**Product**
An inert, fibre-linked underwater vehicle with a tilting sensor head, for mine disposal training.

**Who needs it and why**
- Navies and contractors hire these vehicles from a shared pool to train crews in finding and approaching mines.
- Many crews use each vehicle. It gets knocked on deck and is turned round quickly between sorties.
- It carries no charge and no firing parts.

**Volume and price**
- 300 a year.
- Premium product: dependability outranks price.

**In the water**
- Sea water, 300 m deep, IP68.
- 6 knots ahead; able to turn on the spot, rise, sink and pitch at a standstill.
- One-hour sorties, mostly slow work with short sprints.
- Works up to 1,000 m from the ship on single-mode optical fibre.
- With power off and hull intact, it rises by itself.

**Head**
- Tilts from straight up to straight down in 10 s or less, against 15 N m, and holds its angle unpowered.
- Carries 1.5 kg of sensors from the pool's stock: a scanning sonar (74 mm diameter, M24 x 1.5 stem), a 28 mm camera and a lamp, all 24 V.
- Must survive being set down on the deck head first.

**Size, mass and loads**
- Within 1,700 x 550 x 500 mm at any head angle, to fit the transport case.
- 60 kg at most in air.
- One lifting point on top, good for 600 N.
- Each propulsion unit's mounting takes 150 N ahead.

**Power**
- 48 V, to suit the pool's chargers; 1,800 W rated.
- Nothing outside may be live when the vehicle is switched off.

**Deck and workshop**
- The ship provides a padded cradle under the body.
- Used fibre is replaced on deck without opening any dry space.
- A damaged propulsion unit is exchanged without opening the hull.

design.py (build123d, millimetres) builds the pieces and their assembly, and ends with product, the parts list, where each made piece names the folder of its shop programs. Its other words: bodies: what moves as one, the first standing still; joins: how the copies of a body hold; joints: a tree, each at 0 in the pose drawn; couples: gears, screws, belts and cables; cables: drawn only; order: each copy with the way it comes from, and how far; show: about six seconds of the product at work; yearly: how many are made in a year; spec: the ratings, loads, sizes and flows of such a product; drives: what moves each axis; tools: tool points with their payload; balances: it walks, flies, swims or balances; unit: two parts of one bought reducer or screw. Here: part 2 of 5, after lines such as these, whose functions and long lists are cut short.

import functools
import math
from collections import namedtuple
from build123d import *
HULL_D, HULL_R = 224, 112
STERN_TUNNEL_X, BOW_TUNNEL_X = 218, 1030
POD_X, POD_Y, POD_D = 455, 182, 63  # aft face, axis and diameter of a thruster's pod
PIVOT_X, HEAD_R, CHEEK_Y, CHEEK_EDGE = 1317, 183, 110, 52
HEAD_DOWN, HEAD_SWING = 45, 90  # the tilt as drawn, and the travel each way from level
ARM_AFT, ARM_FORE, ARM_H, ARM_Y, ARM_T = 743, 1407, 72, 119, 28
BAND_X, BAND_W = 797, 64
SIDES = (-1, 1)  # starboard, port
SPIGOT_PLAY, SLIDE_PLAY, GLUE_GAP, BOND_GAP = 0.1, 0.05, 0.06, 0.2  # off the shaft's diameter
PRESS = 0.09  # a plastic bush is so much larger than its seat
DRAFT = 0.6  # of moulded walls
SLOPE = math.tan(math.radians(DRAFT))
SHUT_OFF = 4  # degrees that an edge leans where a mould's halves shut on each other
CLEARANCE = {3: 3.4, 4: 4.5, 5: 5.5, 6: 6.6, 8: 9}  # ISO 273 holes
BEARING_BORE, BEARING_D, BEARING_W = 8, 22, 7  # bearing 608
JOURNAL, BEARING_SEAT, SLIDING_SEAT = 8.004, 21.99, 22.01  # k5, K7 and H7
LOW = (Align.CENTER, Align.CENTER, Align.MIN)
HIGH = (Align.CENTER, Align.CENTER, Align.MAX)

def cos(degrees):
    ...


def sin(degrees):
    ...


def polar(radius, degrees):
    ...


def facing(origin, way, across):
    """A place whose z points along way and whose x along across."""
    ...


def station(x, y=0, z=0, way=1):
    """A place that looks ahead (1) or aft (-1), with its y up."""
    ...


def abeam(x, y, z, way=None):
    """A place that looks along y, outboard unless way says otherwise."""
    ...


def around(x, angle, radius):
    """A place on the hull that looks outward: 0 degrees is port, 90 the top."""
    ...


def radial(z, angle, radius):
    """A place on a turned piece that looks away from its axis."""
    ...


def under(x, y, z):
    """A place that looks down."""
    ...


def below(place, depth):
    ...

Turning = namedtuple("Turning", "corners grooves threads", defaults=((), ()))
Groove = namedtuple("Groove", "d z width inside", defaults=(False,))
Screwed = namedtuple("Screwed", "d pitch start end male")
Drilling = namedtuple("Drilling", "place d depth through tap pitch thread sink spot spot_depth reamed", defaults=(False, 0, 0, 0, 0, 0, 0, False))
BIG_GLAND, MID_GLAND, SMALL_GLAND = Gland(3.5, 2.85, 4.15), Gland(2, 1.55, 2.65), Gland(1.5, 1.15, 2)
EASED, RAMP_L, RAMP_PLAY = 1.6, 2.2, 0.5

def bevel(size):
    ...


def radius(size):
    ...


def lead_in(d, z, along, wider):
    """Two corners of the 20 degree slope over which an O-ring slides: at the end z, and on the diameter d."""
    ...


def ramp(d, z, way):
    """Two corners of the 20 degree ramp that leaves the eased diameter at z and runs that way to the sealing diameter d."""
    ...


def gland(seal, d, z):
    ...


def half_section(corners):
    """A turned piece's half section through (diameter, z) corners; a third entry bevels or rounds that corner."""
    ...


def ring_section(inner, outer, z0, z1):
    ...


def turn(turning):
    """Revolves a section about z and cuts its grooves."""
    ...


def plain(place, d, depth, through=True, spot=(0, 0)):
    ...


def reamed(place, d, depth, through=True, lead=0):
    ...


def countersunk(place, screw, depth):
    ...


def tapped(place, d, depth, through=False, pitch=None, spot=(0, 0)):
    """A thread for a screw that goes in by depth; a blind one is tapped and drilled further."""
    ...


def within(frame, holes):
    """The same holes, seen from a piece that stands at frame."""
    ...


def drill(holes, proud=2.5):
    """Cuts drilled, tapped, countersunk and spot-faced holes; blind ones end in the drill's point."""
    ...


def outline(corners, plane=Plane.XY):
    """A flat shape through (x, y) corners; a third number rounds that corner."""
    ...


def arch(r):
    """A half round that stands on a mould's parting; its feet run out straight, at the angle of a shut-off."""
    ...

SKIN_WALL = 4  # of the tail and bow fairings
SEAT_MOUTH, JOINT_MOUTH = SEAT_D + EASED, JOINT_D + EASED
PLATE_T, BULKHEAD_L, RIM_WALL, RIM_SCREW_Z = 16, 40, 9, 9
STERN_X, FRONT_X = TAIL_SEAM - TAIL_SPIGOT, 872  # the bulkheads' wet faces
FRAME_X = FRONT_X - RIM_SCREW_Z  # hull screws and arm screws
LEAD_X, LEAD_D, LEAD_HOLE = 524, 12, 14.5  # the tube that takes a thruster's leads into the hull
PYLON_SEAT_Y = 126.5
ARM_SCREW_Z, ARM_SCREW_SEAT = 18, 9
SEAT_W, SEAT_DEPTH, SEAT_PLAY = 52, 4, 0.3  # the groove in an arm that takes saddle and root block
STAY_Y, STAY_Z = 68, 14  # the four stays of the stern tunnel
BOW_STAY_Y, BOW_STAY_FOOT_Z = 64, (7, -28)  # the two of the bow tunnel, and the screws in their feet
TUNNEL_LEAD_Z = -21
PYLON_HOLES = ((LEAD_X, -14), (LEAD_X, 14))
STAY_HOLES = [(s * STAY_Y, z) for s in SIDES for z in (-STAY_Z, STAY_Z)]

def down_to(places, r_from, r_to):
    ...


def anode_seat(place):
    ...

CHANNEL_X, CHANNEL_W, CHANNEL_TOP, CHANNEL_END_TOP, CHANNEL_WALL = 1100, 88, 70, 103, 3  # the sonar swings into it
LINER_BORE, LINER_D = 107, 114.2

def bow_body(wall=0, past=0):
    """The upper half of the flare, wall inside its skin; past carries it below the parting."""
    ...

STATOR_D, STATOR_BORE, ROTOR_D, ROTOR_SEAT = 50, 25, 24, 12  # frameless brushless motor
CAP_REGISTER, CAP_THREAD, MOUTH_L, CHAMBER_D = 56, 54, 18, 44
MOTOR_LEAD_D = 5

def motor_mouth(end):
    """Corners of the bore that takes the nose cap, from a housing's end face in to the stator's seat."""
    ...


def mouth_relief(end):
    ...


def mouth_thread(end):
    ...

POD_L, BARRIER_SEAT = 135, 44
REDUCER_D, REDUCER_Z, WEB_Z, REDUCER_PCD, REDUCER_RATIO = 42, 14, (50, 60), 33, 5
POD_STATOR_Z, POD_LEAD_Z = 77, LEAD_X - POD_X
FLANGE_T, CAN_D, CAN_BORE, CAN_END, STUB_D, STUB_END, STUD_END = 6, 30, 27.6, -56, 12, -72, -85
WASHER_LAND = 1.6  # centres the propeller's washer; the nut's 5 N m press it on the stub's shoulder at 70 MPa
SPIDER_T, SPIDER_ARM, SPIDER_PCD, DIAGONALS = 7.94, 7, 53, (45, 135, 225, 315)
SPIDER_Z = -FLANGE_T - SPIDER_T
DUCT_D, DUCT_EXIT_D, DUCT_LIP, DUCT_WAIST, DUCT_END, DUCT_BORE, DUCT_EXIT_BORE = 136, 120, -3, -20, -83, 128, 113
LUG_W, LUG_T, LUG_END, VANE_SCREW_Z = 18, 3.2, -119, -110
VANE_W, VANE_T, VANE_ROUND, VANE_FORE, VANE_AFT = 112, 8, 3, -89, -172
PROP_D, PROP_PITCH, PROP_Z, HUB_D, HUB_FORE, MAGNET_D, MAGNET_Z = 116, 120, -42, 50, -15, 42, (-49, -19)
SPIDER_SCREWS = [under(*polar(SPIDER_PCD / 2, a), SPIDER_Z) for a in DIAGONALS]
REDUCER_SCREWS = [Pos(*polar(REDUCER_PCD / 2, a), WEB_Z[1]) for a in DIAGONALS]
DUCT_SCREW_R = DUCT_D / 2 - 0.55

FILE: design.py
DUCT_SCREWS = [radial(SPIDER_Z + SPIDER_T / 2, a, DUCT_SCREW_R) for a in DIAGONALS]
LUG_FACE = VANE_W / 2 + LUG_T - (DUCT_END - VANE_SCREW_Z) * SLOPE
VANE_SCREWS = [radial(VANE_SCREW_Z, a, LUG_FACE) for a in (0, 180)]

POD_BODY = Turning([
    (POD_D, 0, bevel(0.3)), (POD_D, POD_L, bevel(0.3)), *motor_mouth(POD_L), (STATOR_D, POD_STATOR_Z), (CHAMBER_D, POD_STATOR_Z), (CHAMBER_D, WEB_Z[1]),
    (SLIDING_SEAT, WEB_Z[1], bevel(0.5)), (SLIDING_SEAT, WEB_Z[1] - BEARING_W), (18, WEB_Z[1] - BEARING_W), (18, WEB_Z[0]),
    (REDUCER_D + SLIDE_PLAY, WEB_Z[0]), (REDUCER_D + SLIDE_PLAY, REDUCER_Z + 2), (BARRIER_SEAT, REDUCER_Z), *lead_in(BARRIER_SEAT, 0, 1.5, 1)[::-1]],
    [mouth_relief(POD_L)], [mouth_thread(POD_L)])
POD_HOLES = [
    *(tapped(below(place, -SPIDER_Z), 4, 11) for place in SPIDER_SCREWS), *(plain(place, CLEARANCE[3], 11) for place in REDUCER_SCREWS),
    reamed(radial(POD_LEAD_Z, 0, POD_D / 2), LEAD_D, 12, lead=LEAD_HOLE)]
POD_ANODE_ANGLE = 285
POD_ANODE = radial(30, POD_ANODE_ANGLE, POD_D / 2)


def make_pod_body():
    with BuildPart() as body:
        turn(POD_BODY)
        drill([*POD_HOLES, anode_seat(POD_ANODE)], 1)
    return body.part


SHAFT_END_D, SHAFT_FLAT = 6, 0.5
MOTOR_SHAFT_Z = WEB_Z[0] - 12
MOTOR_SHAFT = Turning([
    (0, MOTOR_SHAFT_Z), (SHAFT_END_D - 0.02, MOTOR_SHAFT_Z, bevel(0.4)), (SHAFT_END_D - 0.02, WEB_Z[1] - BEARING_W - 1), (JOURNAL, WEB_Z[1] - BEARING_W - 1, bevel(0.4)),
    (JOURNAL, WEB_Z[1]), (ROTOR_SEAT - GLUE_GAP, WEB_Z[1], bevel(0.3)), (ROTOR_SEAT - GLUE_GAP, POD_L, bevel(0.3)), (JOURNAL, POD_L),
    (JOURNAL, POD_L + BEARING_W, bevel(0.4)), (0, POD_L + BEARING_W)])
Flat = namedtuple("Flat", "at start end")  # on the +x side of a shaft
MOTOR_SHAFT_FLAT = Flat(SHAFT_END_D / 2 - SHAFT_FLAT, MOTOR_SHAFT_Z, WEB_Z[0] + 1)


def mill_flat(flat):
    with Locations((flat.at, 0, flat.start)):
        Box(30, 60, flat.end - flat.start, align=(Align.MIN, Align.CENTER, Align.MIN), mode=Mode.SUBTRACT)


def make_motor_shaft():
    with BuildPart() as shaft:
        turn(MOTOR_SHAFT)
        mill_flat(MOTOR_SHAFT_FLAT)
    return shaft.part


BARRIER_SEAL_Z = 4
BARRIER = Turning([
    (0, STUD_END), (8, STUD_END, bevel(0.8)), (8, STUB_END), (STUB_D - SLIDE_PLAY, STUB_END, bevel(0.3)), (STUB_D - SLIDE_PLAY, CAN_END), (CAN_D, CAN_END, bevel(0.8)), (CAN_D, -FLANGE_T),
    (POD_D, -FLANGE_T, bevel(0.3)), (POD_D, 0, bevel(0.3)), (BARRIER_SEAT - SLIDE_PLAY, 0), (BARRIER_SEAT - SLIDE_PLAY, 12, bevel(0.8)),
    (36, 12, bevel(0.5)), (36, 0), (CAN_BORE, -2), (CAN_BORE, CAN_END + 4), (0, CAN_END + 4)],
    [gland(MID_GLAND, BARRIER_SEAT, BARRIER_SEAL_Z), Groove(6.2, STUB_END - WASHER_LAND - 2.5, 2.5)], [Screwed(8, 1.25, STUD_END, STUB_END - WASHER_LAND - 2.5, True)])
BARRIER_HOLES = [plain(below(place, SPIDER_T), CLEARANCE[4], FLANGE_T + 1) for place in SPIDER_SCREWS]


def make_barrier():
    """The fixed can between the coupling's magnets; the propeller runs on its stub"""
    with BuildPart() as barrier:
        turn(BARRIER)
        drill(BARRIER_HOLES, 1)
    return barrier.part


SPIDER_TIP = DUCT_BORE / 2 - 0.3
SPIDER_FACE_HOLES = [countersunk(place, 4, SPIDER_T + 1) for place in SPIDER_SCREWS]
SPIDER_TIP_HOLES = [tapped(below(place, DUCT_SCREW_R - SPIDER_TIP), 3, 8.5) for place in DUCT_SCREWS]


def spider_outline():
    with BuildSketch() as spider:
        Circle(POD_D / 2 + 1)
        for angle in DIAGONALS[:2]:
            Rectangle(2 * SPIDER_TIP, SPIDER_ARM, rotation=angle)
        fillet(spider.vertices().filter_by(lambda v: math.hypot(v.X, v.Y) < POD_D), 3)
        Circle(CAN_D / 2 + 0.2, mode=Mode.SUBTRACT)
    return spider.sketch


def make_spider():
    with BuildPart() as spider:
        extrude(Pos(0, 0, SPIDER_Z) * spider_outline(), SPIDER_T)
        drill(SPIDER_FACE_HOLES + SPIDER_TIP_HOLES, 1)
    return spider.part


DUCT_SECTION = [
    (DUCT_EXIT_BORE, DUCT_END), (DUCT_EXIT_D, DUCT_END, radius(1.5)), (DUCT_D, DUCT_WAIST, radius(50)), (DUCT_D - 2, DUCT_LIP, radius(1.6)),
    (DUCT_BORE + 0.2, DUCT_LIP, radius(1)), (DUCT_BORE - 0.2, DUCT_WAIST, radius(50))]
DUCT_HOLES = [*(countersunk(place, 3, 5) for place in DUCT_SCREWS), *(plain(place, CLEARANCE[4], 4) for place in VANE_SCREWS)]


def vane_edge(z):
    """The vane widens aft by the draft of the lugs that hold it."""
    return VANE_W / 2 + (DUCT_END - z) * SLOPE


def duct_lug():
    root, half = DUCT_END + 3, LUG_W / 2
    with BuildPart() as lug:
        extrude(outline([(vane_edge(root), root), (vane_edge(LUG_END), LUG_END), *((VANE_W + LUG_T - vane_edge(z), z) for z in (LUG_END, root))], Plane.XZ), LUG_W, both=True)
        extrude(outline([(-half - 0.4, root), (half + 0.4, root), (half, LUG_END, half - 1), (-half, LUG_END, half - 1)], Plane.YZ), DUCT_D, both=True, mode=Mode.INTERSECT)
    return lug.part


def make_duct_moulding():
    with BuildPart() as duct:
        revolve(half_section(DUCT_SECTION), Axis.Z)
        with PolarLocations(0, 2):
            add(duct_lug())
    return duct.part


def make_duct():
    with BuildPart() as duct:
        add(make_duct_moulding())
        drill(DUCT_HOLES, 1)
    return duct.part


VANE_HOLES = [tapped(below(place, LUG_FACE - vane_edge(VANE_SCREW_Z)), 4, 13.5) for place in VANE_SCREWS]
VANE_OUTLINE = [(s * vane_edge(z), z) for s, z in ((-1, VANE_AFT), (1, VANE_AFT), (1, VANE_FORE), (-1, VANE_FORE))]


def make_vane():
    """A trim vane across the duct's jet."""
    with BuildPart() as vane:
        extrude(outline(VANE_OUTLINE, Plane.XZ), VANE_T / 2, both=True)
        fillet(vane.edges().filter_by(Axis.X), VANE_ROUND)
        drill(VANE_HOLES)
    return vane.part


def blade(rows, pitch, hand):
    """A blade along x through rows of (radius, chord, thickness)."""
    sections = []
    for r, chord, thickness in rows:
        with BuildSketch(Plane.YZ.offset(r)) as section:
            Ellipse(chord / 2, thickness / 2, rotation=hand * math.degrees(math.atan2(pitch, 2 * math.pi * r)))
        sections.append(section.sketch.wire())
    return Solid.make_loft(sections)


PROP_BLADE = ((21.5, 25, 4.6), (32, 35, 4), (42, 42, 3.2), (51, 38, 2.6), (PROP_D / 2, 18, 2))
BUSH_D, BUSH_FLANGE_Z = 16, CAN_END - 2.2
THRUST_RING, PROP_WASHER = (BUSH_D, 30, 1.5), (8.4, 24, 2)  # they bear the thrust astern, at 0.6 MPa
HUB_AFT = STUB_END + 0.2 + THRUST_RING[2]
SLING_D, SLING_Z = 3, -54  # holes that pump water over the barrier and its bushes


def make_port_propeller():
    with BuildPart() as prop:
        revolve(half_section([(0, HUB_FORE), (HUB_D, HUB_FORE, radius(1.5)), (HUB_D, CAN_END - 1, radius(16)), (THRUST_RING[1], HUB_AFT), (0, HUB_AFT)]), Axis.Z)
        with Locations((0, 0, PROP_Z)), PolarLocations(0, 4):
            add(blade(PROP_BLADE, PROP_PITCH, -1))
        revolve(half_section([(0, HUB_FORE), (MAGNET_D + BOND_GAP, HUB_FORE), (MAGNET_D + BOND_GAP, MAGNET_Z[0]), (CAN_D + 3, MAGNET_Z[0]), (CAN_D + 3, BUSH_FLANGE_Z),
                              (BUSH_D, BUSH_FLANGE_Z), (BUSH_D, STUB_END), (0, STUB_END)]), Axis.Z, mode=Mode.SUBTRACT)
        with Locations(*[radial(SLING_Z, a, 0) for a in DIAGONALS]):
            Cylinder(SLING_D / 2, HUB_D / 2 + 1, align=LOW, mode=Mode.SUBTRACT)
    return prop.part


def make_starboard_propeller():
    with BuildPart() as prop:
        add(make_port_propeller())
        mirror(about=Plane.XZ, mode=Mode.REPLACE)
    return prop.part


PROP_BUSH = Turning([
    (STUB_D + 0.05, STUB_END + 0.2, bevel(0.3)), (BUSH_D - BOND_GAP, STUB_END + 0.2, bevel(0.4)), (BUSH_D - BOND_GAP, BUSH_FLANGE_Z), (24, BUSH_FLANGE_Z), (24, CAN_END - 0.2), (STUB_D + 0.05, CAN_END - 0.2, bevel(0.3))])
HUB_RING = Turning([(CAN_D + 0.2, MAGNET_Z[1], bevel(0.3)), (MAGNET_D, MAGNET_Z[1], bevel(0.4)), (MAGNET_D, HUB_FORE), (CAN_D + 0.2, HUB_FORE, bevel(0.5))])


def make_propeller_bush():
    with BuildPart() as bush:  # water-lubricated
        turn(PROP_BUSH)
    return bush.part


def make_hub_ring():
    with BuildPart() as ring:
        turn(HUB_RING)
    return ring.part


# The pylon and the lead tube: x forward from the tube, z outboard from the hull's side
PYLON_AFT, PYLON_SHOULDER, PYLON_NOSE, PYLON_H = 466, 592, 637, 44
PYLON_TOP = POD_Y - HULL_R - 22
STRAP_X, STRAP_W, STRAP_T, STRAP_GROOVE, STRAP_FLOOR = (506, 563), 10, 0.8, 12.7, 3.8
LEAD_COLLAR_D, LEAD_BORE = LEAD_HOLE - SPIGOT_PLAY, 7.5
POD_GAP = POD_Y - POD_D / 2 - HULL_R
PYLON_OUTLINE = [(PYLON_AFT - LEAD_X, -PYLON_H / 2, 16), (PYLON_SHOULDER - LEAD_X, -PYLON_H / 2, 50), (PYLON_NOSE + 3 - LEAD_X, 0, 4),
                 (PYLON_SHOULDER - LEAD_X, PYLON_H / 2, 50), (PYLON_AFT - LEAD_X, PYLON_H / 2, 16)]
PYLON_RAKE = [(PYLON_SHOULDER + 6 - LEAD_X, PYLON_TOP), (PYLON_NOSE - LEAD_X, 4)]
PYLON_FOOT = -2.4
PYLON_DRILLINGS = [
    plain(Pos(0, 0, PYLON_TOP), LEAD_HOLE, PYLON_TOP + 3),
    *(plain(Pos(x - LEAD_X, z, PYLON_TOP), CLEARANCE[5], PYLON_TOP + 3, spot=(9.5, PYLON_TOP + HULL_R - PYLON_SEAT_Y)) for x, z in PYLON_HOLES)]


def make_pylon():
    with BuildPart() as pylon:
        extrude(outline(PYLON_OUTLINE, Plane.XY.offset(PYLON_FOOT)), PYLON_TOP - PYLON_FOOT)
        for height, r in ((-HULL_R, HULL_R), (POD_Y - HULL_R, POD_D / 2)):
            with Locations((0, 0, height)):
                Cylinder(r, 400, rotation=(0, 90, 0), mode=Mode.SUBTRACT)
        (x0, z0), (x1, z1) = PYLON_RAKE
        extrude(outline([(x0, z0), (x1, z1), (x1 + 5, z1), (x1 + 5, z0)], Plane.XZ), PYLON_H, both=True, mode=Mode.SUBTRACT)
        with Locations(*[(x - LEAD_X, 0, STRAP_FLOOR) for x in STRAP_X]):
            Box(STRAP_GROOVE, 2 * PYLON_H, 10, align=HIGH, mode=Mode.SUBTRACT)
        drill(PYLON_DRILLINGS)
    return pylon.part


LEAD_SEAL_Z, LEAD_COLLAR_Z, LEAD_TUBE_END = (-13, POD_GAP + 3.5), JOINT_MOUTH / 2 - HULL_R, POD_GAP + 8.5
LEAD_TUBE = Turning([
    (LEAD_BORE, -17, bevel(0.5)), (LEAD_D - SLIDE_PLAY, -17, bevel(0.6)), (LEAD_D - SLIDE_PLAY, LEAD_COLLAR_Z), (LEAD_COLLAR_D, LEAD_COLLAR_Z, bevel(0.3)), (LEAD_COLLAR_D, POD_GAP - 0.1),
    (LEAD_D - SLIDE_PLAY, POD_GAP - 0.1), (LEAD_D - SLIDE_PLAY, LEAD_TUBE_END, bevel(0.6)), (LEAD_BORE, LEAD_TUBE_END, bevel(0.5))],
    [gland(SMALL_GLAND, LEAD_D, z) for z in LEAD_SEAL_Z])


def make_lead_tube():
    """Seals in pod and coupling ring, and pins the rear hull to the ring. The plug potted into its end meets the stator's socket as the pod is pushed on"""
    with BuildPart() as tube:
        turn(LEAD_TUBE)
    return tube.part


# ---------------------------------------------------------------- Tunnel thrusters; z up from the hull's axis, x toward the bulkhead
TUNNELS = [Pos(STERN_TUNNEL_X, 0, 0), Pos(BOW_TUNNEL_X, 0, 0) * Rot(0, 0, 180)]
DISC_T, EAR_T, EAR_H, STRUT_T, STRUT_H, STRUT_ANGLES = 3, 3, 46, 2.6, 20, (60, 180, 300)
LINER_ROOT = 1.5  # the radius at which struts and ears meet the tube
LINER_END_R = 106  # the stern liner stays inside the tail, which slides on over it
TUNNEL_MOTOR_AT = under(0, 0, -DISC_T / 2)
TUNNEL_SCREWS = [Pos(*polar(22, a), DISC_T / 2) for a in (0, 120, 240)]
EAR_SCREWS = [station(-EAR_T / 2, y, z, -1) for y, z in STAY_HOLES]
CAN_L, CAN_BEARING_Z, CAN_STATOR_Z, CAN_THROAT = 72, 7.5, 24, 18
TUNNEL_PROP_D, TUNNEL_PITCH, TUNNEL_HUB = 104, 45, (-34, -10)
BOW_EAR, BOW_EAR_SCREW_X = (46, 18), 14  # the bow liner's ears lie flat, so it is lowered onto its stays and screwed from above
BOW_EAR_SCREWS = [Pos(a * BOW_EAR_SCREW_X, b * BOW_STAY_Y, EAR_T / 2) for a in SIDES for b in SIDES]
GROMMET_D, GROMMET_AT = 8, radial(TUNNEL_LEAD_Z, 0, LINER_D / 2 + TUNNEL_LEAD_Z * SLOPE)  # it holds the motor's lead taut across the bore
LEAD_WAY = [plain(GROMMET_AT, GROMMET_D, 5)]
STERN_LINER_HOLES = [*(plain(place, CLEARANCE[5], EAR_T + 1) for place in EAR_SCREWS), *LEAD_WAY]


def roots(edges, d, height):
    """The edges in which ribs of that height meet the liner's wall on the diameter d."""
    on_wall = lambda p: abs(math.hypot(p.X, p.Y) - d / 2) < 0.4 and abs(p.Z) < height / 2 + 0.1
    return edges.filter_by(lambda e: on_wall(e @ 0) and on_wall(e @ 1) and abs((e @ 0.5).Z) > 0.1)


def liner_moulding(skin):
    """A tube that ends in the given skin, with three struts and a seat for the motor."""
    with BuildPart() as liner:
        fall = 2 * 135 * SLOPE
        revolve(half_section([(LINER_D, 0), (LINER_D - fall, 135), (LINER_BORE + fall, 135), (LINER_BORE, 0), (LINER_BORE + fall, -135), (LINER_D - fall, -135)]), Axis.Z)
        add(skin, mode=Mode.INTERSECT)
        with BuildSketch():
            with PolarLocations((POD_D / 2 + LINER_D / 2) / 2 - 1.5, len(STRUT_ANGLES), STRUT_ANGLES[0]):
                Rectangle((LINER_D - POD_D) / 2, STRUT_T)
        extrude(amount=STRUT_H / 2, both=True, taper=1)
        fillet(roots(liner.edges(), LINER_BORE, STRUT_H), LINER_ROOT)
        with Locations(TUNNEL_MOTOR_AT):
            Cone(POD_D / 2 + 0.4, POD_D / 2 + 0.7, STRUT_H, align=LOW, mode=Mode.SUBTRACT)
        with BuildSketch():
            Circle(POD_D / 2 + 1)
            Circle(8, mode=Mode.SUBTRACT)
            with Locations(*[tuple(place.position)[:2] for place in TUNNEL_SCREWS]):
                Circle(CLEARANCE[4] / 2, mode=Mode.SUBTRACT)
        extrude(amount=DISC_T / 2, both=True)
    return liner.part


def make_stern_liner_moulding():
    with BuildPart() as liner:
        add(liner_moulding(Solid.make_cylinder(LINER_END_R, 200, Plane.YZ.offset(-100))))
        with BuildSketch():
            with Locations(*[(0, s * (LINER_D / 2 + 9)) for s in SIDES]):
                Rectangle(EAR_T + 2 * (STAY_Z - 4) * SLOPE, 22)
        extrude(amount=EAR_H / 2, both=True, taper=DRAFT)
        fillet(roots(liner.edges(), LINER_D, EAR_H), LINER_ROOT)
    return liner.part


def make_bow_liner_moulding():
    upper = TUNNELS[1].inverse() * bow_body(0.3)
    with BuildPart() as liner:
        add(liner_moulding(upper + upper.mirror(Plane.XY)))
        with BuildSketch():
            RectangleRounded(BOW_EAR[0], LINER_BORE + 2 * BOW_EAR[1] + 2, 6)
            Circle(LINER_BORE / 2 + 2, mode=Mode.SUBTRACT)
            with Locations(*[tuple(place.position)[:2] for place in BOW_EAR_SCREWS]):
                Circle(CLEARANCE[5] / 2, mode=Mode.SUBTRACT)
        extrude(amount=EAR_T / 2, both=True)
        fillet(roots(liner.edges(), LINER_D, EAR_T), LINER_ROOT)
    return liner.part


def make_stern_liner():
    with BuildPart() as liner:
        add(make_stern_liner_moulding())
        drill(STERN_LINER_HOLES, 1)
    return liner.part


def make_bow_liner():
    with BuildPart() as liner:
        add(make_bow_liner_moulding())
        drill(LEAD_WAY, 1)
    return liner.part


TUNNEL_CAN = Turning([
    (CAN_THROAT, 0), (POD_D, 0, bevel(0.5)), (POD_D, CAN_L, bevel(0.3)), *motor_mouth(CAN_L), (STATOR_D, CAN_STATOR_Z), (CHAMBER_D, CAN_STATOR_Z), (CHAMBER_D, CAN_BEARING_Z + BEARING_W),
    (BEARING_SEAT, CAN_BEARING_Z + BEARING_W, bevel(0.5)), (BEARING_SEAT, CAN_BEARING_Z), (CAN_THROAT, CAN_BEARING_Z)],
    [mouth_relief(CAN_L)], [mouth_thread(CAN_L)])
CAN_HOLES = [
    *within(TUNNEL_MOTOR_AT, [*(tapped(below(place, DISC_T), 4, 7) for place in TUNNEL_SCREWS), *(plain(radial(TUNNEL_LEAD_Z, a, POD_D / 2), MOTOR_LEAD_D + 0.5, 11) for a in (0, 120, 240))]),
    *(plain(radial(CAN_L - MOUTH_L + 1, a, POD_D / 2), 2, 5) for a in (0, 120, 240))]
CAN_ANODE = radial(10, 90, POD_D / 2)  # between two struts


def make_motor_can():
    """Flooded: the sea runs through it and cools the potted winding; the lead leaves by one of the flood holes"""
    with BuildPart() as can:
        turn(TUNNEL_CAN)
        drill([*CAN_HOLES, anode_seat(CAN_ANODE)], 1)
    return can.part


TUNNEL_SHAFT = Turning([
    (0, TUNNEL_HUB[0] - 11), (6, TUNNEL_HUB[0] - 11, bevel(0.7)), (6, TUNNEL_HUB[0] + 1), (BEARING_BORE - SLIDE_PLAY, TUNNEL_HUB[0] + 1, bevel(0.5)),
    (BEARING_BORE - SLIDE_PLAY, CAN_BEARING_Z - 1), (JOURNAL, CAN_BEARING_Z), (JOURNAL, CAN_BEARING_Z + BEARING_W),
    (ROTOR_SEAT - GLUE_GAP, CAN_BEARING_Z + BEARING_W, bevel(0.3)), (ROTOR_SEAT - GLUE_GAP, CAN_L, bevel(0.3)), (JOURNAL, CAN_L), (JOURNAL, CAN_L + BEARING_W, bevel(0.4)), (0, CAN_L + BEARING_W)],
    [Groove(4.6, TUNNEL_HUB[0] - 1, 2)], [Screwed(6, 1, TUNNEL_HUB[0] - 11, TUNNEL_HUB[0] - 1, True)])
TUNNEL_SHAFT_FLAT = Flat(3.1, TUNNEL_HUB[0] + 1, TUNNEL_HUB[1] + 1)


def make_tunnel_shaft():
    with BuildPart() as shaft:
        turn(TUNNEL_SHAFT)
        mill_flat(TUNNEL_SHAFT_FLAT)
    return shaft.part


TUNNEL_BLADE = ((10, 15, 3.6), (24, 26, 3.2), (36, 34, 2.6), (45, 32, 2.2), (TUNNEL_PROP_D / 2, 16, 1.8))


def flatted_bore(d, flat):
    with BuildSketch() as bore:
        Circle(d / 2)
        with Locations((flat, 0)):
            Rectangle(d, d, align=(Align.MIN, Align.CENTER), mode=Mode.SUBTRACT)
    return bore.sketch


def make_tunnel_propeller():
    """Symmetrical blades, for equal thrust up and down; the nut draws its neck against the bearing's inner ring."""
    top, foot = TUNNEL_HUB
    with BuildPart() as prop:
        revolve(half_section([(0, top), (26, top, radius(5)), (26, foot, radius(2)), (12, foot), (12, CAN_BEARING_Z), (0, CAN_BEARING_Z)]), Axis.Z)
        with Locations((0, 0, (top + foot) / 2)), PolarLocations(0, 4):
            add(blade(TUNNEL_BLADE, TUNNEL_PITCH, 1))
        extrude(flatted_bore(BEARING_BORE + 0.2, TUNNEL_SHAFT_FLAT.at + 0.1), top - 1, mode=Mode.SUBTRACT)
        with Locations((0, 0, foot)):
            Cylinder(BEARING_BORE / 2 + 0.1, CAN_BEARING_Z - foot, align=LOW, mode=Mode.SUBTRACT)
    return prop.part


STAY_AF, STAY_STUD = 11.112, 8  # stock hexagon
STAY_L = STERN_X - STERN_TUNNEL_X - EAR_T / 2
STAY = Turning([(0, -STAY_STUD), (6, -STAY_STUD, bevel(0.7)), (6, 0), (11, 0), (13, 0.6), (13, STAY_L), (0, STAY_L)], [Groove(4.6, -2, 2)], [Screwed(6, 1, -STAY_STUD, -2, True)])
STAY_HOLE = tapped(Pos(0, 0, STAY_L), 5, 9)


def make_stern_stay():
    with BuildPart() as post:
        turn(STAY)
        with BuildSketch(Plane.XY.offset(-STAY_STUD)):
            RegularPolygon(STAY_AF / 2, 6, major_radius=False)
        extrude(amount=STAY_L + STAY_STUD, mode=Mode.INTERSECT)
        drill([STAY_HOLE])
    return post.part


# A bow stay: x forward from the bulkhead, y up
BOW_STAY_T, BOW_STAY_H, BOW_STAY_FOOT_T, BOW_STAY_TOE = 9.53, 18, 12, 7
BOW_STAYS = [abeam(FRONT_X, s * BOW_STAY_Y, 0, -1) for s in SIDES]
BOW_STAY_REACH = BOW_TUNNEL_X - FRONT_X
BOW_STAY_HOLES = [
    *(plain(station(0, z, way=-1), CLEARANCE[5], BOW_STAY_FOOT_T + 1) for z in BOW_STAY_FOOT_Z),
    *(tapped(abeam(BOW_STAY_REACH + s * BOW_EAR_SCREW_X, -EAR_T / 2, 0, 1), 5, 9) for s in SIDES)]


def bow_stay_outline():
    end, top, high, low = BOW_STAY_REACH + BOW_EAR[0] / 2, -EAR_T / 2, BOW_STAY_FOOT_Z[0] + BOW_STAY_TOE, BOW_STAY_FOOT_Z[1] - BOW_STAY_TOE
    return outline([(0, low), (BOW_STAY_FOOT_T, low, 2), (BOW_STAY_FOOT_T, top - BOW_STAY_H, 2), (end, top - BOW_STAY_H, 3), (end, top),
                    (BOW_STAY_FOOT_T, top, 2), (BOW_STAY_FOOT_T, high, 2), (0, high)])


def make_bow_stay():
    """Two reach out of the bow collar, under the level of the plugs"""
    with BuildPart() as stay:
        extrude(bow_stay_outline(), BOW_STAY_T / 2, both=True)
        drill(BOW_STAY_HOLES, 1)
    return stay.part


def liner_room(top):
    """What a float leaves for the liner that it is bonded to."""
    waist, end = LINER_D + BOND_GAP, LINER_D + BOND_GAP - 2 * top * SLOPE
    return half_section([(0, -top), (end, -top), (waist, 0), (end, top), (0, top)])


BOW_FLOAT_X, BOW_FLOAT_Z, BOW_FLOAT_R = (-96, 52), (2, 90), HULL_R - SKIN_WALL - 1.5
BOW_FLOAT_LEDGE, DRIVER_WAY, SONAR_ROOM = (60, 68), 13, (CHANNEL_W, 30)  # where the bow top's two leads lie; down to each ear's screw; for the sonar's end
BOW_FLOAT_GAP = (66, BOW_FLOAT_Z[1])  # width and height


def bow_float_envelope():
    (fore, aft), (low, high), (ledge_y, ledge_z) = BOW_FLOAT_X, BOW_FLOAT_Z, BOW_FLOAT_LEDGE
    with BuildPart() as block:
        with BuildSketch(Plane.XY.offset(low)):
            with Locations(((fore + aft) / 2, 0)):
                RectangleRounded(aft - fore, HULL_D, 2)
        extrude(amount=high - low, taper=1)
        Cylinder(BOW_FLOAT_R, 300, rotation=(0, 90, 0), mode=Mode.INTERSECT)
        for s in SIDES:
            extrude(outline([(s * ledge_y, ledge_z, 4), (s * HULL_R, ledge_z), (s * HULL_R, high + 1), (s * (ledge_y - 1), high + 1)], Plane.YZ), 150, both=True, mode=Mode.SUBTRACT)
    return block.part


def bow_float_mouths():
    """Where its hollows open to the ends: the sonar's room, and the gap between the horseshoe's tips."""
    with BuildPart() as mouths:
        for x, length, (width, height) in zip(BOW_FLOAT_X, (2 * BOW_FLOAT_X[1] + 20, 32), (SONAR_ROOM, BOW_FLOAT_GAP)):
            with BuildSketch():
                with Locations((x, 0)):
                    RectangleRounded(length, width, 7)
            extrude(amount=height, taper=SHUT_OFF)
    return mouths.part


def bow_float_hollows():
    """What is open from below."""
    with BuildPart() as hollows:
        revolve(liner_room(BOW_FLOAT_Z[1] + 1), Axis.Z)
        with Locations((0, 0, EAR_T / 2)):  # clears the roots of the liner's ears
            Cone(LINER_D / 2 + LINER_ROOT + BOND_GAP, LINER_D / 2 - LINER_ROOT + BOND_GAP, 2 * LINER_ROOT, align=LOW)
        with BuildSketch():
            with Locations(*[(place.position.X, math.copysign(BOW_STAY_Y - DRIVER_WAY / 2, place.position.Y)) for place in BOW_EAR_SCREWS]):
                SlotOverall(2 * DRIVER_WAY + 3, DRIVER_WAY + 3, rotation=90)
        extrude(amount=BOW_FLOAT_Z[1] + 1, taper=1)
        add(bow_float_mouths())
    return hollows.part


def make_bow_float():
    """A horseshoe that is bonded round the bow liner above its ears, and lifts out with it"""
    with BuildPart() as block:
        add(bow_float_envelope())
        add(bow_float_hollows(), mode=Mode.SUBTRACT)
    return block.part


STAY_FLOAT_X, STAY_FLOAT_L, STAY_FLOAT_Y, STAY_FLOAT_Z = 1057, 164, 58.5, (-84, -2)


def stay_float_envelope():
    with BuildPart() as block:
        with BuildSketch(Plane.XZ.offset(-STAY_FLOAT_Y)):
            with Locations((0, sum(STAY_FLOAT_Z) / 2)):
                RectangleRounded(STAY_FLOAT_L, STAY_FLOAT_Z[1] - STAY_FLOAT_Z[0], 4)
        extrude(amount=-50, taper=1)
        Cylinder(BOW_FLOAT_R, 300, rotation=(0, 90, 0), mode=Mode.INTERSECT)
    return block.part


def stay_room():
    """The rebate that takes the stay."""
    inner, side, foot = STAY_FLOAT_Y - 1, BOW_STAY_Y + BOW_STAY_T / 2, -EAR_T / 2 - BOW_STAY_H - BOND_GAP
    return extrude(outline([(inner, foot - (side - inner) * sin(SHUT_OFF)), (side, foot), (side, HULL_R), (inner, HULL_R)], Plane.YZ), STAY_FLOAT_L, both=True, mode=Mode.PRIVATE)


def make_stay_float():
    """One is bonded to the outside of each bow stay, clear of the tunnel's way up"""
    with BuildPart() as block:
        add(stay_float_envelope())
        add(stay_room(), mode=Mode.SUBTRACT)
    return block.part


LINER_FLOAT_X, LINER_FLOAT_STEP = (26, 80), (63, 38)  # it narrows between the fin rails' feet
LINER_FLOAT_HALF = [(55, -12), (55, 66), (17, 104)]  # its gable leaves the key a way to the upper fins' screws


def liner_float_envelope():
    (aft, fore), (step_x, step_y) = LINER_FLOAT_X, LINER_FLOAT_STEP
    with BuildPart() as block:
        extrude(outline([(s * y, z, 4) for s in SIDES for y, z in LINER_FLOAT_HALF[::s]], Plane.YZ.offset(aft)), fore - aft, dir=(1, 0, 0), taper=1)
        for s in SIDES:
            extrude(outline([(step_x, s * step_y), (fore + 1, s * (step_y - 0.3)), (fore + 1, s * HULL_R), (step_x, s * HULL_R)]), HULL_R, both=True, mode=Mode.SUBTRACT)
    return block.part


def make_liner_float():
    """Bonded to the stern liner's fore side, above the motor's lead"""
    with BuildPart() as block:
        add(liner_float_envelope())
        revolve(liner_room(HULL_R), Axis.Z, mode=Mode.SUBTRACT)
    return block.part


# ---------------------------------------------------------------- Band and handle
PAD_T, BAND_T, BAND_BEND, BAND_OPEN, BAND_RUN, BAND_EAR, BAND_GAP_ANGLE = 1, 3.04, 3.5, 5.5, 3, 20, 295
PAD_SQUEEZE = 0.1  # by the two screws across the band's gap

BAND_R = HULL_R + PAD_T - PAD_SQUEEZE + BAND_T
BAND_AT = station(BAND_X) * Rot(0, 0, BAND_GAP_ANGLE)
EAR_HOLE_FROM_END, EAR_HOLE_Z = 8, 18
BLOCK_SCREW_ANGLES = (205, 335)
BAND_STUDS = [around(BAND_X, a, BAND_R) for a in BLOCK_SCREW_ANGLES]
STUD_D, STUD_L, STUD_FLANGE = 5, 12, (6.5, 0.8)  # welding stud ISO 13918 PT


def band_line():
    """The strip's middle line from the end of the roll to the end of an ear: roll end, bend start, bend end, tip."""
    heading, bend = BAND_OPEN - 90, BAND_BEND + BAND_T / 2
    roll = Vector(polar(BAND_R - BAND_T / 2, BAND_OPEN))
    start = roll + Vector(polar(BAND_RUN, heading))
    end = start + Vector(polar(bend, BAND_OPEN)) + Vector(0, -bend)
    return roll, start, end, end + Vector(BAND_EAR, 0)


EAR_Y, EAR_HOLE_X = band_line()[3].Y + BAND_T / 2, band_line()[3].X - EAR_HOLE_FROM_END
BAND_SCREWS = [abeam(EAR_HOLE_X, -EAR_Y, s * EAR_HOLE_Z) for s in SIDES]


def make_band():
    roll, start, end, tip = band_line()
    with BuildPart() as band:
        with BuildSketch():
            with BuildLine():
                CenterArc((0, 0), BAND_R - BAND_T / 2, BAND_OPEN, 180 - BAND_OPEN)
                Line(roll, start)
                TangentArc(start, end, tangent=start - roll)
                Line(end, tip)
            trace(line_width=BAND_T)
            mirror(about=Plane.XZ)
        extrude(amount=BAND_W / 2, both=True)
        drill([plain(place, CLEARANCE[5], 2 * EAR_Y + 1) for place in BAND_SCREWS], 1)
    return band.part


def make_band_pad():
    with BuildPart() as pad:
        revolve(ring_section(HULL_D, HULL_D + 2 * PAD_T, -BAND_W / 2, BAND_W / 2).rotate(Axis.Z, BAND_OPEN), Axis.Z, 360 - 2 * BAND_OPEN)
    return pad.part


DOUBLER_SPREAD = 60


def make_doubler():
    """Welded on the band under the handle, whose pull bends it most there"""
    with BuildPart() as doubler:
        revolve(ring_section(2 * BAND_R, 2 * (BAND_R + BAND_T), -BAND_W / 2, BAND_W / 2).rotate(Axis.Z, -DOUBLER_SPREAD / 2), Axis.Z, DOUBLER_SPREAD)
    return doubler.part


BLOCK_L, BLOCK_W, BLOCK_H, LOOP_D, LOOP_BEND = 60, 25.4, 19.05, 12.7, 19
BLOCK_AT = Pos(BAND_X - 2, 0, BAND_R + BAND_T + BLOCK_H / 2)
LOOP_CORNERS = [(-12, BLOCK_H / 2), (-12, 77), (69, 62), (69, 0), (BLOCK_L / 2, 0)]
BUFFER_AT = station(-BLOCK_L / 2, way=-1)
BLOCK_HOLES = [tapped(BUFFER_AT, 8, 12)]
BUFFER = Turning([(0, -12), (8, -12, bevel(0.8)), (8, 0), (18, 0, bevel(0.5)), (18, 35, radius(6)), (0, 35)], [Groove(6.2, -2.5, 2.5)], [Screwed(8, 1.25, -12, -2.5, True)])


def make_handle_block():
    with BuildPart() as block:
        Box(BLOCK_L, BLOCK_W, BLOCK_H)
        drill(BLOCK_HOLES)
    return block.part


def make_handle():
    with BuildPart() as handle:
        with BuildLine(Plane.XZ) as path:
            FilletPolyline(*LOOP_CORNERS, radius=LOOP_BEND)
        with BuildSketch(Plane.XY.offset(LOOP_CORNERS[0][1])):
            with Locations((LOOP_CORNERS[0][0], 0)):
                Circle(LOOP_D / 2)
        sweep(path=path.wire())
    return handle.part


def make_buffer():
    with BuildPart() as buffer:
        turn(BUFFER)
    return buffer.part


# ---------------------------------------------------------------- Arms; x forward from the pivot, z outboard from the inner face
ARMS = [abeam(PIVOT_X, s * ARM_Y, 0) for s in SIDES]
ARM_EDGE, ARM_RAKE_L, ARM_RAKE = 3, 42, 12
ARM_INNER_EDGE = 0.4  # chamfer
ARM_ENDS = (ARM_AFT - PIVOT_X, ARM_FORE - PIVOT_X)
AXLE_D, AXLE_TIP_D, KEEPER_SCREW_X, KEEPER_T, KEEPER_FLAT = 25, 23, 40, 6.35, 8.5
GAUGE_X, GAUGE_SPOT = 918, (29, 3)
SEAT_END, POCKET_DEPTH, POCKET_ROUND = 888, 25, 7
Pocket = namedtuple("Pocket", "aft fore width depth")
ARM_POCKETS = [  # stations
    Pocket(ARM_AFT - 20, SEAT_END, SEAT_W, SEAT_DEPTH), Pocket(785, 848, 46, POCKET_DEPTH), Pocket(902, 960, 28, 12),
    Pocket(940, 1290, 64, POCKET_DEPTH), Pocket(1270, PIVOT_X + 4, 15, POCKET_DEPTH)]
KEEPER_SCREWS = [Pos(KEEPER_SCREW_X, s * ARM_SCREW_Z, ARM_T) for s in SIDES]
ARM_HOLES = [
    *(plain(place, CLEARANCE[6], ARM_T + 1, spot=(11, ARM_SCREW_SEAT)) for place in KEEPER_SCREWS + [Pos(FRAME_X - PIVOT_X, s * ARM_SCREW_Z, ARM_T) for s in SIDES]),
    tapped(Pos(GAUGE_X - PIVOT_X, 0, ARM_T), 20, ARM_T - 11, True, 1.5, GAUGE_SPOT)]


def arm_outline():
    with BuildSketch() as shape:
        with Locations((sum(ARM_ENDS) / 2, 0)):
            SlotOverall(ARM_FORE - ARM_AFT, ARM_H)
    return shape.sketch


def make_arm():
    with BuildPart() as arm:
        extrude(arm_outline(), ARM_T)
        fillet(arm.edges().group_by(Axis.Z)[-1], ARM_EDGE)
        chamfer(arm.edges().group_by(Axis.Z)[0], ARM_INNER_EDGE)
        for end, way in zip(ARM_ENDS, (1, -1)):
            extrude(outline([(end + way * ARM_RAKE_L, ARM_T), (end, ARM_T - ARM_RAKE), (end, ARM_T)], Plane.XZ), ARM_H, both=True, mode=Mode.SUBTRACT)
        for aft, fore, width, depth in ARM_POCKETS:
            with BuildSketch():
                with Locations(((aft + fore) / 2 - PIVOT_X, 0)):
                    RectangleRounded(fore - aft, width, POCKET_ROUND)
            extrude(amount=depth, mode=Mode.SUBTRACT)
        Cylinder(AXLE_TIP_D / 2, POCKET_DEPTH, align=LOW, mode=Mode.SUBTRACT)
        drill(ARM_HOLES)
    return arm.part


ARM_FLOAT_X, ARM_CABLE_Z = (992, 1289), 19
ARM_FLOAT_W, ARM_FLOAT_GAP = 28.7, 6.2
ARM_FLOATS = [Pos(sum(ARM_FLOAT_X) / 2 - PIVOT_X, s * (ARM_FLOAT_GAP + ARM_FLOAT_W) / 2) for s in SIDES]


def arm_float_outline():
    with BuildSketch() as shape:
        RectangleRounded(ARM_FLOAT_X[1] - ARM_FLOAT_X[0], ARM_FLOAT_W, POCKET_ROUND + 1)
    return shape.sketch


def make_arm_float():
    """Two fill an arm's pocket. The slot between them is open inboard: the head's cable is laid in as the arm goes on, kept by dabs of silicone, and peels out again"""
    with BuildPart() as strip:
        extrude(arm_float_outline(), POCKET_DEPTH)
    return strip.part


# Saddle and root block: z along the hull, x outboard from its axis
SADDLE_L, ROOT_DROP, ROOT_SEAT_R = 30, 69, 121
SADDLES = [station(FRAME_X, way=s) for s in SIDES]
ROOT_BLOCKS = [station(BAND_X, way=s) for s in SIDES]
SADDLE_HOLES = [*(plain(station(ARM_Y + SEAT_DEPTH, s * ARM_SCREW_Z), CLEARANCE[6], 15) for s in SIDES), countersunk(station(ARM_Y + SEAT_DEPTH), 4, 13)]
ROOT_SEAT = radial(0, BLOCK_SCREW_ANGLES[1], ROOT_SEAT_R)
ROOT_HOLES = [plain(below(ROOT_SEAT, -14), CLEARANCE[STUD_D], 22, spot=(13.5, 14))]
ROOT_RELIEF = [Drilling(below(ROOT_SEAT, ROOT_SEAT_R - BAND_R) * Rot(180, 0, 0), CLEARANCE[STUD_D], 3, True, sink=9)]  # for the stud's flange and its weld


def hollowed(corners, r):
    with BuildSketch() as section:
        add(outline(corners))
        Circle(r, mode=Mode.SUBTRACT)
    return section.sketch


def saddle_section():
    half = SEAT_W / 2 - SEAT_PLAY
    return hollowed([(100, -half), (ARM_Y + SEAT_DEPTH, -half, 0.8), (ARM_Y + SEAT_DEPTH, half, 0.8), (100, half)], HULL_R)


def root_section():
    half, face = SEAT_W / 2 - SEAT_PLAY, ARM_Y - SEAT_PLAY
    return hollowed([(80, -ROOT_DROP), (face, -ROOT_DROP, 4), (face, -half), (face + SEAT_DEPTH, -half, 0.8), (face + SEAT_DEPTH, half, 0.8), (80, half)], BAND_R)


def make_saddle():
    with BuildPart() as saddle:
        extrude(saddle_section(), SADDLE_L / 2, both=True)
        drill(SADDLE_HOLES)
    return saddle.part


def make_root_block():
    """Bolted to a stud that is welded on the band; its rib carries the arm's aft end."""
    with BuildPart() as block:
        extrude(root_section(), BAND_W / 2, both=True)
        drill(ROOT_HOLES + ROOT_RELIEF)
    return block.part


KEEPER_OUTLINE = [(KEEPER_FLAT + SLIDE_PLAY, -27, 3), (KEEPER_SCREW_X + 11, -27, 8), (KEEPER_SCREW_X + 11, 27, 8), (KEEPER_FLAT + SLIDE_PLAY, 27, 3)]
KEEPER_HOLES = [tapped(below(place, ARM_T), 6, KEEPER_T, True) for place in KEEPER_SCREWS]


def make_keeper():
    """An axle keeper after DIN 15058: it lies in a slot of the axle"""
    with BuildPart() as keeper:
        extrude(outline(KEEPER_OUTLINE), -KEEPER_T)
        drill(KEEPER_HOLES)
    return keeper.part


# ---------------------------------------------------------------- Head; x along the head's own heading, from the pivot
HEAD = Pos(PIVOT_X, 0, 0) * Rot(0, HEAD_DOWN, 0)
SHELL_WALL, SHELL_GAP = 3.5, 0.15
DRUM_D, DRUM_SEAT, DRUM_BORE, DRUM_BAND, LID_Y = 212, 201, 190.5, 28, 100
LID_FLANGE, LID_PLUG, LID_RIM_D, LID_RAMP, LID_SEAL_Z, LID_BOSS = 4, 30, 188, 14.5, 20, (44, 11)
LID_SWELL = (64, 80, 6)  # stiffens the lid round its bore
LID_BOW, THRUST_WASHER = 0.8, (26, 44, 1.5)  # each lid bows in by 0.5 at 30 bar, so the head is located from outside
ROTARY_SEAL, HEAD_BUSH_D, HEAD_BUSH_FLANGE = (AXLE_D, 35, 6), 30, (38, 2)
LID_FACE = LID_Y - PLATE_T
CAMERA_ANGLE, SONAR_ANGLE, LAMP_Y = 18, -84, 58
SONAR_D, SONAR_TIP, SONAR_HOLE, LAMP_D, LAMP_TIP, PORT_HOLE = 74, 224, 90, 28, 196, 36
LAMP_BEZEL, LAMP_FLATS = 5, 26
SONAR_SPOT, CAMERA_SPOT, LAMP_SPOT = (40, 2.5), (34, 1.8), (20, 0.8)
SERVICE_ANGLE, SERVICE_Y = 150, 14  # the drum's vacuum test plug and its anode
SHELL_SCREW_X, DRAINS, DRAIN_D = (92, -47, -82), (polar(98, 40), polar(70, 238)), 12
RIM_DRAIN_ANGLE, RIM_DRAIN_Y, RIM_DRAIN_D = -121, 32, 6


def outward(angle, r, y=0):
    """A place on the head's rim, angle above its heading."""
    x, z = polar(r, angle)
    return facing((x, y, z), (cos(angle), 0, sin(angle)), (0, 1, 0))


DRUM_AT = abeam(0, 0, 0, 1)
LIDS = [abeam(0, s * LID_Y, 0, -s) for s in SIDES]
SONAR_AT, CAMERA_AT, LAMP_AT = outward(SONAR_ANGLE, DRUM_D / 2), outward(CAMERA_ANGLE, DRUM_D / 2), outward(CAMERA_ANGLE, DRUM_D / 2, LAMP_Y)
LID_SCREWS = [[outward(a, DRUM_D / 2, s * (LID_Y - 11)) for a in DIAGONALS] for s in SIDES]
HEAD_VENT_AT, HEAD_ANODE = (outward(SERVICE_ANGLE, DRUM_D / 2, s * SERVICE_Y) for s in SIDES)
SHELL_SCREWS = [[abeam(x, s * (LID_Y + SHELL_WALL), 0) for x in SHELL_SCREW_X] for s in SIDES]


def head_section(inside=0, low=0):
    """Half the section of the head's skin, or of a skin that lies further inside, from low out to the cheek."""
    with BuildSketch(Plane.XZ) as section:
        Circle(HEAD_R - inside)
        with Locations((0, low)):
            Rectangle(HEAD_R + 5, CHEEK_Y - inside - low, align=(Align.MIN, Align.MIN), mode=Mode.INTERSECT)
        fillet(section.vertices().group_by(Axis.Y)[-1].sort_by(Axis.X)[-1], CHEEK_EDGE - inside)
    return section.sketch


def rim_openings(side, length=40):
    """The sonar's and the camera's holes, which lie in the parting."""
    with BuildPart() as openings:
        for angle, d in ((SONAR_ANGLE, SONAR_HOLE), (CAMERA_ANGLE, PORT_HOLE)):
            extrude(radial(0, -side * angle, HEAD_R - 30) * Rot(0, 0, -90) * arch(d / 2), length)
    return openings.part


def screw_cups(grown):
    with BuildPart() as cups:
        with Locations(*[(x, 0, LID_Y + SHELL_WALL - grown) for x in SHELL_SCREW_X]):
            Cone(4.2 + 0.7 * grown, 4.6 + 0.7 * grown, CHEEK_Y - LID_Y - SHELL_WALL + 1 + grown / 3, align=LOW)
    return cups.part


def shell_moulding(side):
    """One half of the head's skin; z runs outboard."""
    with BuildPart() as shell:
        revolve(head_section(0, SHELL_GAP), Axis.Z)
        revolve(head_section(SHELL_WALL, -1), Axis.Z, mode=Mode.SUBTRACT)
        add(screw_cups(SHELL_WALL))
        add(screw_cups(0), mode=Mode.SUBTRACT)
        add(rim_openings(side), mode=Mode.SUBTRACT)
        with BuildSketch(Plane.XY.offset(LID_Y - 1)):
            Circle(LID_BOSS[0] / 2 + 0.3)
            with Locations(*[(x, 0) for x in SHELL_SCREW_X]):
                Circle(CLEARANCE[4] / 2)
            with Locations(*[(x, -side * z) for x, z in DRAINS]):
                Circle(DRAIN_D / 2)
        extrude(amount=CHEEK_Y - LID_Y + 2, mode=Mode.SUBTRACT)
    return shell.part


SHELLS = [abeam(0, 0, 0, s) for s in SIDES]
SHELL_HOLES = [within(shell, [plain(outward(RIM_DRAIN_ANGLE, HEAD_R, s * RIM_DRAIN_Y), RIM_DRAIN_D, 10)]) for shell, s in zip(SHELLS, SIDES)]
LAMP_HOLE = within(SHELLS[1], [plain(outward(CAMERA_ANGLE, HEAD_R, LAMP_Y), LAMP_D + 2, 24)])


def make_starboard_shell():
    with BuildPart() as shell:
        add(shell_moulding(-1))
        drill(SHELL_HOLES[0])
    return shell.part


def make_port_shell():
    with BuildPart() as shell:
        add(shell_moulding(1))
        drill(SHELL_HOLES[1] + LAMP_HOLE)
    return shell.part


HEAD_FLOAT_Y = 38
HEAD_FLOATS = [shell * Rot(0, 0, -s * CAMERA_ANGLE) for shell, s in zip(SHELLS, SIDES)]


def make_head_float():
    """A ring bonded into each shell, notched for the lamp"""
    with BuildPart() as ring:
        revolve(head_section(SHELL_WALL + 0.1, HEAD_FLOAT_Y), Axis.Z)
        with Locations((0, 0, HEAD_FLOAT_Y)):
            Cone(DRUM_D / 2 + 2, DRUM_D / 2 + 0.5, CHEEK_Y - HEAD_FLOAT_Y, align=LOW, mode=Mode.SUBTRACT)
        half = LAMP_D / 2 + 2
        notch = outline([(-half - 1, HEAD_FLOAT_Y - 1), (half + 1, HEAD_FLOAT_Y - 1), (half, LAMP_Y + half, 12), (-half, LAMP_Y + half, 12)], Plane.YZ)
        extrude(notch, HEAD_R, dir=(1, 0, 0), mode=Mode.SUBTRACT)
    return ring.part


DRUM_END = LID_Y - LID_FLANGE
DRUM_MOUTH, DRUM_RAMP = DRUM_SEAT + EASED, LID_Y - LID_RAMP - RAMP_PLAY
DRUM = Turning([
    (DRUM_D, -DRUM_END, bevel(0.4)), (DRUM_D, DRUM_END, bevel(0.4)), (DRUM_MOUTH, DRUM_END, bevel(0.5)), *ramp(DRUM_SEAT, DRUM_RAMP, -1), (DRUM_SEAT, DRUM_BAND), (DRUM_BORE, DRUM_BAND),
    (DRUM_BORE, -DRUM_BAND), (DRUM_SEAT, -DRUM_BAND), *ramp(DRUM_SEAT, -DRUM_RAMP, 1)[::-1], (DRUM_MOUTH, -DRUM_END, bevel(0.5))])
DRUM_PORTS = within(DRUM_AT, [
    tapped(SONAR_AT, 24, 12, True, 1.5, SONAR_SPOT), tapped(CAMERA_AT, 24, 12, True, 1.5, CAMERA_SPOT), tapped(LAMP_AT, 12, 6, True, 1, LAMP_SPOT),
    tapped(HEAD_VENT_AT, 10, 11, True, 1, LAMP_SPOT), anode_seat(HEAD_ANODE)])
DRUM_HOLES = within(DRUM_AT, [countersunk(place, 4, 7) for side in LID_SCREWS for place in side])


def make_drum():
    """The head's pressure housing"""
    with BuildPart() as drum:
        turn(DRUM)
        drill(DRUM_PORTS + DRUM_HOLES)
    return drum.part


# Tilt drive: gearmotor 10:1, spur pair 2:1, worm 50:1
WORM_MODULE, WHEEL_TEETH, WORM_D, WHEEL_Y, WHEEL_W, WHEEL_BORE = 1.5, 50, 18, -52, 14, 32
SPUR_MODULE, PINION_TEETH, GEAR_TEETH, SPUR_W, SPUR_HUB_L = 1, 22, 44, 8, 9
WORM_BACKLASH, SPUR_BACKLASH = 0.04, 0.07  # each tooth is so much thinner
LEAD_ANGLE = math.degrees(math.asin(WORM_MODULE / WORM_D))
WORM_LEAD = round(math.pi * WORM_MODULE / cos(LEAD_ANGLE), 3)
WORM_Z = round((WORM_MODULE * WHEEL_TEETH / cos(LEAD_ANGLE) + WORM_D) / 2, 2)
TILT_MOTOR_Y = WHEEL_Y + SPUR_MODULE * (PINION_TEETH + GEAR_TEETH) / 2
WORM_HALF, BRACKET_HALF, EAR_INNER, BRACKET_Z, BRACKET_FOOT, BRACKET_TOP = 14, 40, 27, (32, 62, 76), 12, 47
MOTOR_PLATE_T, GEAR_X = 3.04, 45
WORM_BEARINGS = (-35, BRACKET_HALF - BEARING_W)
WORM_SHIM = (16, 21.8, 0.5)  # behind the inner bearing, picked to leave 0.03 of end float
WORM_SEAT_FLOOR = WORM_BEARINGS[0] - WORM_SHIM[2] - 0.03
WORM_AT, TILT_MOTOR_AT = (facing((0, y, WORM_Z), (1, 0, 0), (0, 0, 1)) for y in (WHEEL_Y, TILT_MOTOR_Y))
# Slip clutch: the wheel is free on the axle, between two greased plates. The nut is set so that it slips at 26 N m (4.3 kN, two faces at 25, friction 0.12),
# under the wheel's 30 and with 690 N on the worm's bearing; set down on its sonar, the head then turns until its shell bears. The encoder is on the axle and keeps the angle.
CLUTCH_D, CLUTCH_T, CLUTCH_FLAT = 64, 4.76, 14
DISC_SPRING, DISC_SPRING_FITTED = (31, 63, 1.8), 2.4  # DIN 2093 C 63, 4.15 free
BRACKET_SCREWS = [abeam(s * 26, BRACKET_FOOT - LID_FACE, 69, 1) for s in SIDES]
BRACKET_PINS = [abeam(s * 11, BRACKET_FOOT - LID_FACE, 69, 1) for s in SIDES]
BRACKET_PIN_D, BRACKET_SLOT = 4, (5, 4.02)  # the first pin places the bracket; the second only clocks it, in a slot that points at the first
MOTOR_PLATE_SCREWS = [station(BRACKET_HALF + MOTOR_PLATE_T, WHEEL_Y + a * 10.5, WORM_Z + b * 11) for a in SIDES for b in SIDES]
TILT_MOTOR_SCREWS = [TILT_MOTOR_AT * Pos(*polar(13, a), BRACKET_HALF + MOTOR_PLATE_T) for a in DIAGONALS]
STOP_Y, STOP_R, STOP_D, STOP_PIN_L, OVERTRAVEL = -73, 36, 10, 28, 3
STOP_ANGLE = HEAD_SWING + OVERTRAVEL + math.degrees(math.asin(STOP_D / STOP_R))
STOP_PINS = [abeam(s * STOP_R * sin(STOP_ANGLE), -LID_FACE, -STOP_R * cos(STOP_ANGLE), 1) for s in SIDES]

# What the port lid carries
HEAD_BOARD_SIZE, HEAD_BOARD_HOLES, BOARD_T, STANDOFF_L = (80, 50), (72, 42), 1.6, 8
HEAD_BOARD_AT = abeam(0, LID_FACE - STANDOFF_L, 54, -1)
HEAD_STANDOFFS = [HEAD_BOARD_AT * Pos(a * HEAD_BOARD_HOLES[0] / 2, b * HEAD_BOARD_HOLES[1] / 2, -STANDOFF_L) for a in SIDES for b in SIDES]
ENCODER_AT, ENCODER_HOLES = abeam(0, LID_FACE, -33, -1), (-11, 11)
TRIM_T, TRIM_R, TRIM_EDGE, TRIM_HOLES = 4.76, 90, -46, ((-64, -32), (-64, 32))
HEAD_TRIM_AT, HEAD_TRIM_COUNT = abeam(0, LID_FACE, 0, -1) * Rot(0, 0, 40), 4  # opposite the drive, the camera and the lamp
HEAD_TRIM_SCREWS = [HEAD_TRIM_AT * Pos(*hole) for hole in TRIM_HOLES]

LID = Turning([
    (LID_BOSS[0], -LID_BOSS[1], bevel(0.5)), (LID_BOSS[0], -LID_SWELL[2]), (LID_SWELL[0], -LID_SWELL[2]), (LID_SWELL[1], 0),
    (DRUM_D, 0, bevel(0.5)), (DRUM_D, LID_FLANGE), (DRUM_MOUTH - SPIGOT_PLAY, LID_FLANGE), *ramp(DRUM_SEAT - SPIGOT_PLAY, LID_RAMP, 1), *lead_in(DRUM_SEAT - SPIGOT_PLAY, LID_PLUG, -2, -1)[::-1],
    (LID_RIM_D, LID_PLUG, bevel(0.5)), (LID_RIM_D, PLATE_T, radius(2)), (HEAD_BUSH_D, PLATE_T, bevel(0.5)), (HEAD_BUSH_D, 2 * ROTARY_SEAL[2] - LID_BOSS[1]),
    (ROTARY_SEAL[1], 2 * ROTARY_SEAL[2] - LID_BOSS[1]), *lead_in(ROTARY_SEAL[1], -LID_BOSS[1], 1, 1)[::-1]],
    [gland(BIG_GLAND, DRUM_SEAT, LID_SEAL_Z)])
LID_INSIDE = [
    within(LIDS[0], [*(tapped(below(place, BRACKET_FOOT), 5, 8) for place in BRACKET_SCREWS), *(reamed(below(place, BRACKET_FOOT), BRACKET_PIN_D, 9, False) for place in BRACKET_PINS),
                     *(reamed(place, STOP_D, 10, False) for place in STOP_PINS)]),
    within(LIDS[1], [*(tapped(place, 3, 6) for place in HEAD_STANDOFFS), *(tapped(ENCODER_AT * Pos(x, 0), 3, 6) for x in ENCODER_HOLES), *(tapped(place, 5, 7) for place in HEAD_TRIM_SCREWS)])]
LID_OUTSIDE = [
    within(lid, [*(tapped(place, 4, 7.5) for place in down_to(rim, DRUM_D / 2, DRUM_MOUTH / 2)), *(tapped(below(place, SHELL_WALL), 4, 8.5) for place in cheek)])
    for lid, rim, cheek in zip(LIDS, LID_SCREWS, SHELL_SCREWS)]


def make_starboard_lid():
    with BuildPart() as lid:
        turn(LID)
        drill(LID_INSIDE[0] + LID_OUTSIDE[0])
    return lid.part


def make_port_lid():
    with BuildPart() as lid:
        turn(LID)
        drill(LID_INSIDE[1] + LID_OUTSIDE[1])
    return lid.part


BUSH_END, BUSH_BORE = PLATE_T + HEAD_BUSH_FLANGE[1], AXLE_D + 0.12  # the bore closes in as the bush is pressed
HEAD_BUSH = Turning([
    (BUSH_BORE, 1.5, bevel(0.5)), (HEAD_BUSH_D + PRESS, 1.5, bevel(0.6)), (HEAD_BUSH_D + PRESS, PLATE_T), (HEAD_BUSH_FLANGE[0], PLATE_T), (HEAD_BUSH_FLANGE[0], BUSH_END), (BUSH_BORE, BUSH_END, bevel(0.5))])


def make_head_bush():
    with BuildPart() as bush:
        turn(HEAD_BUSH)
    return bush.part


AXLE_AT = abeam(PIVOT_X, 0, 0, 1)
AXLE_END, AXLE_SHOULDER, AXLE_BODY_D, COLLAR_D, AXLE_BORE = 131, LID_Y - BUSH_END - LID_BOW, 28, 44, 12
CLUTCH_BACK, CLUTCH_FRONT = (WHEEL_Y + s * (WHEEL_W / 2 + CLUTCH_T) for s in SIDES)
WHEEL_NUT_Y, SPRING_LAND_D = CLUTCH_FRONT + DISC_SPRING_FITTED, DISC_SPRING[0] - 0.2
WHEEL_SEAT_END, SPRING_LAND_END, NUT_D, NUT_THREAD_END, AXLE_WINDOW = CLUTCH_FRONT - 0.3, WHEEL_NUT_Y - 0.6, 30, -24, (22, 60, 9.525)
AXLE_RAMP = (109.7, 112.5)  # the seals' lips clear the thinner ends with their slots, and climb this ramp
AXLE_SOCKET_D, AXLE_SOCKET_L = 14, 11
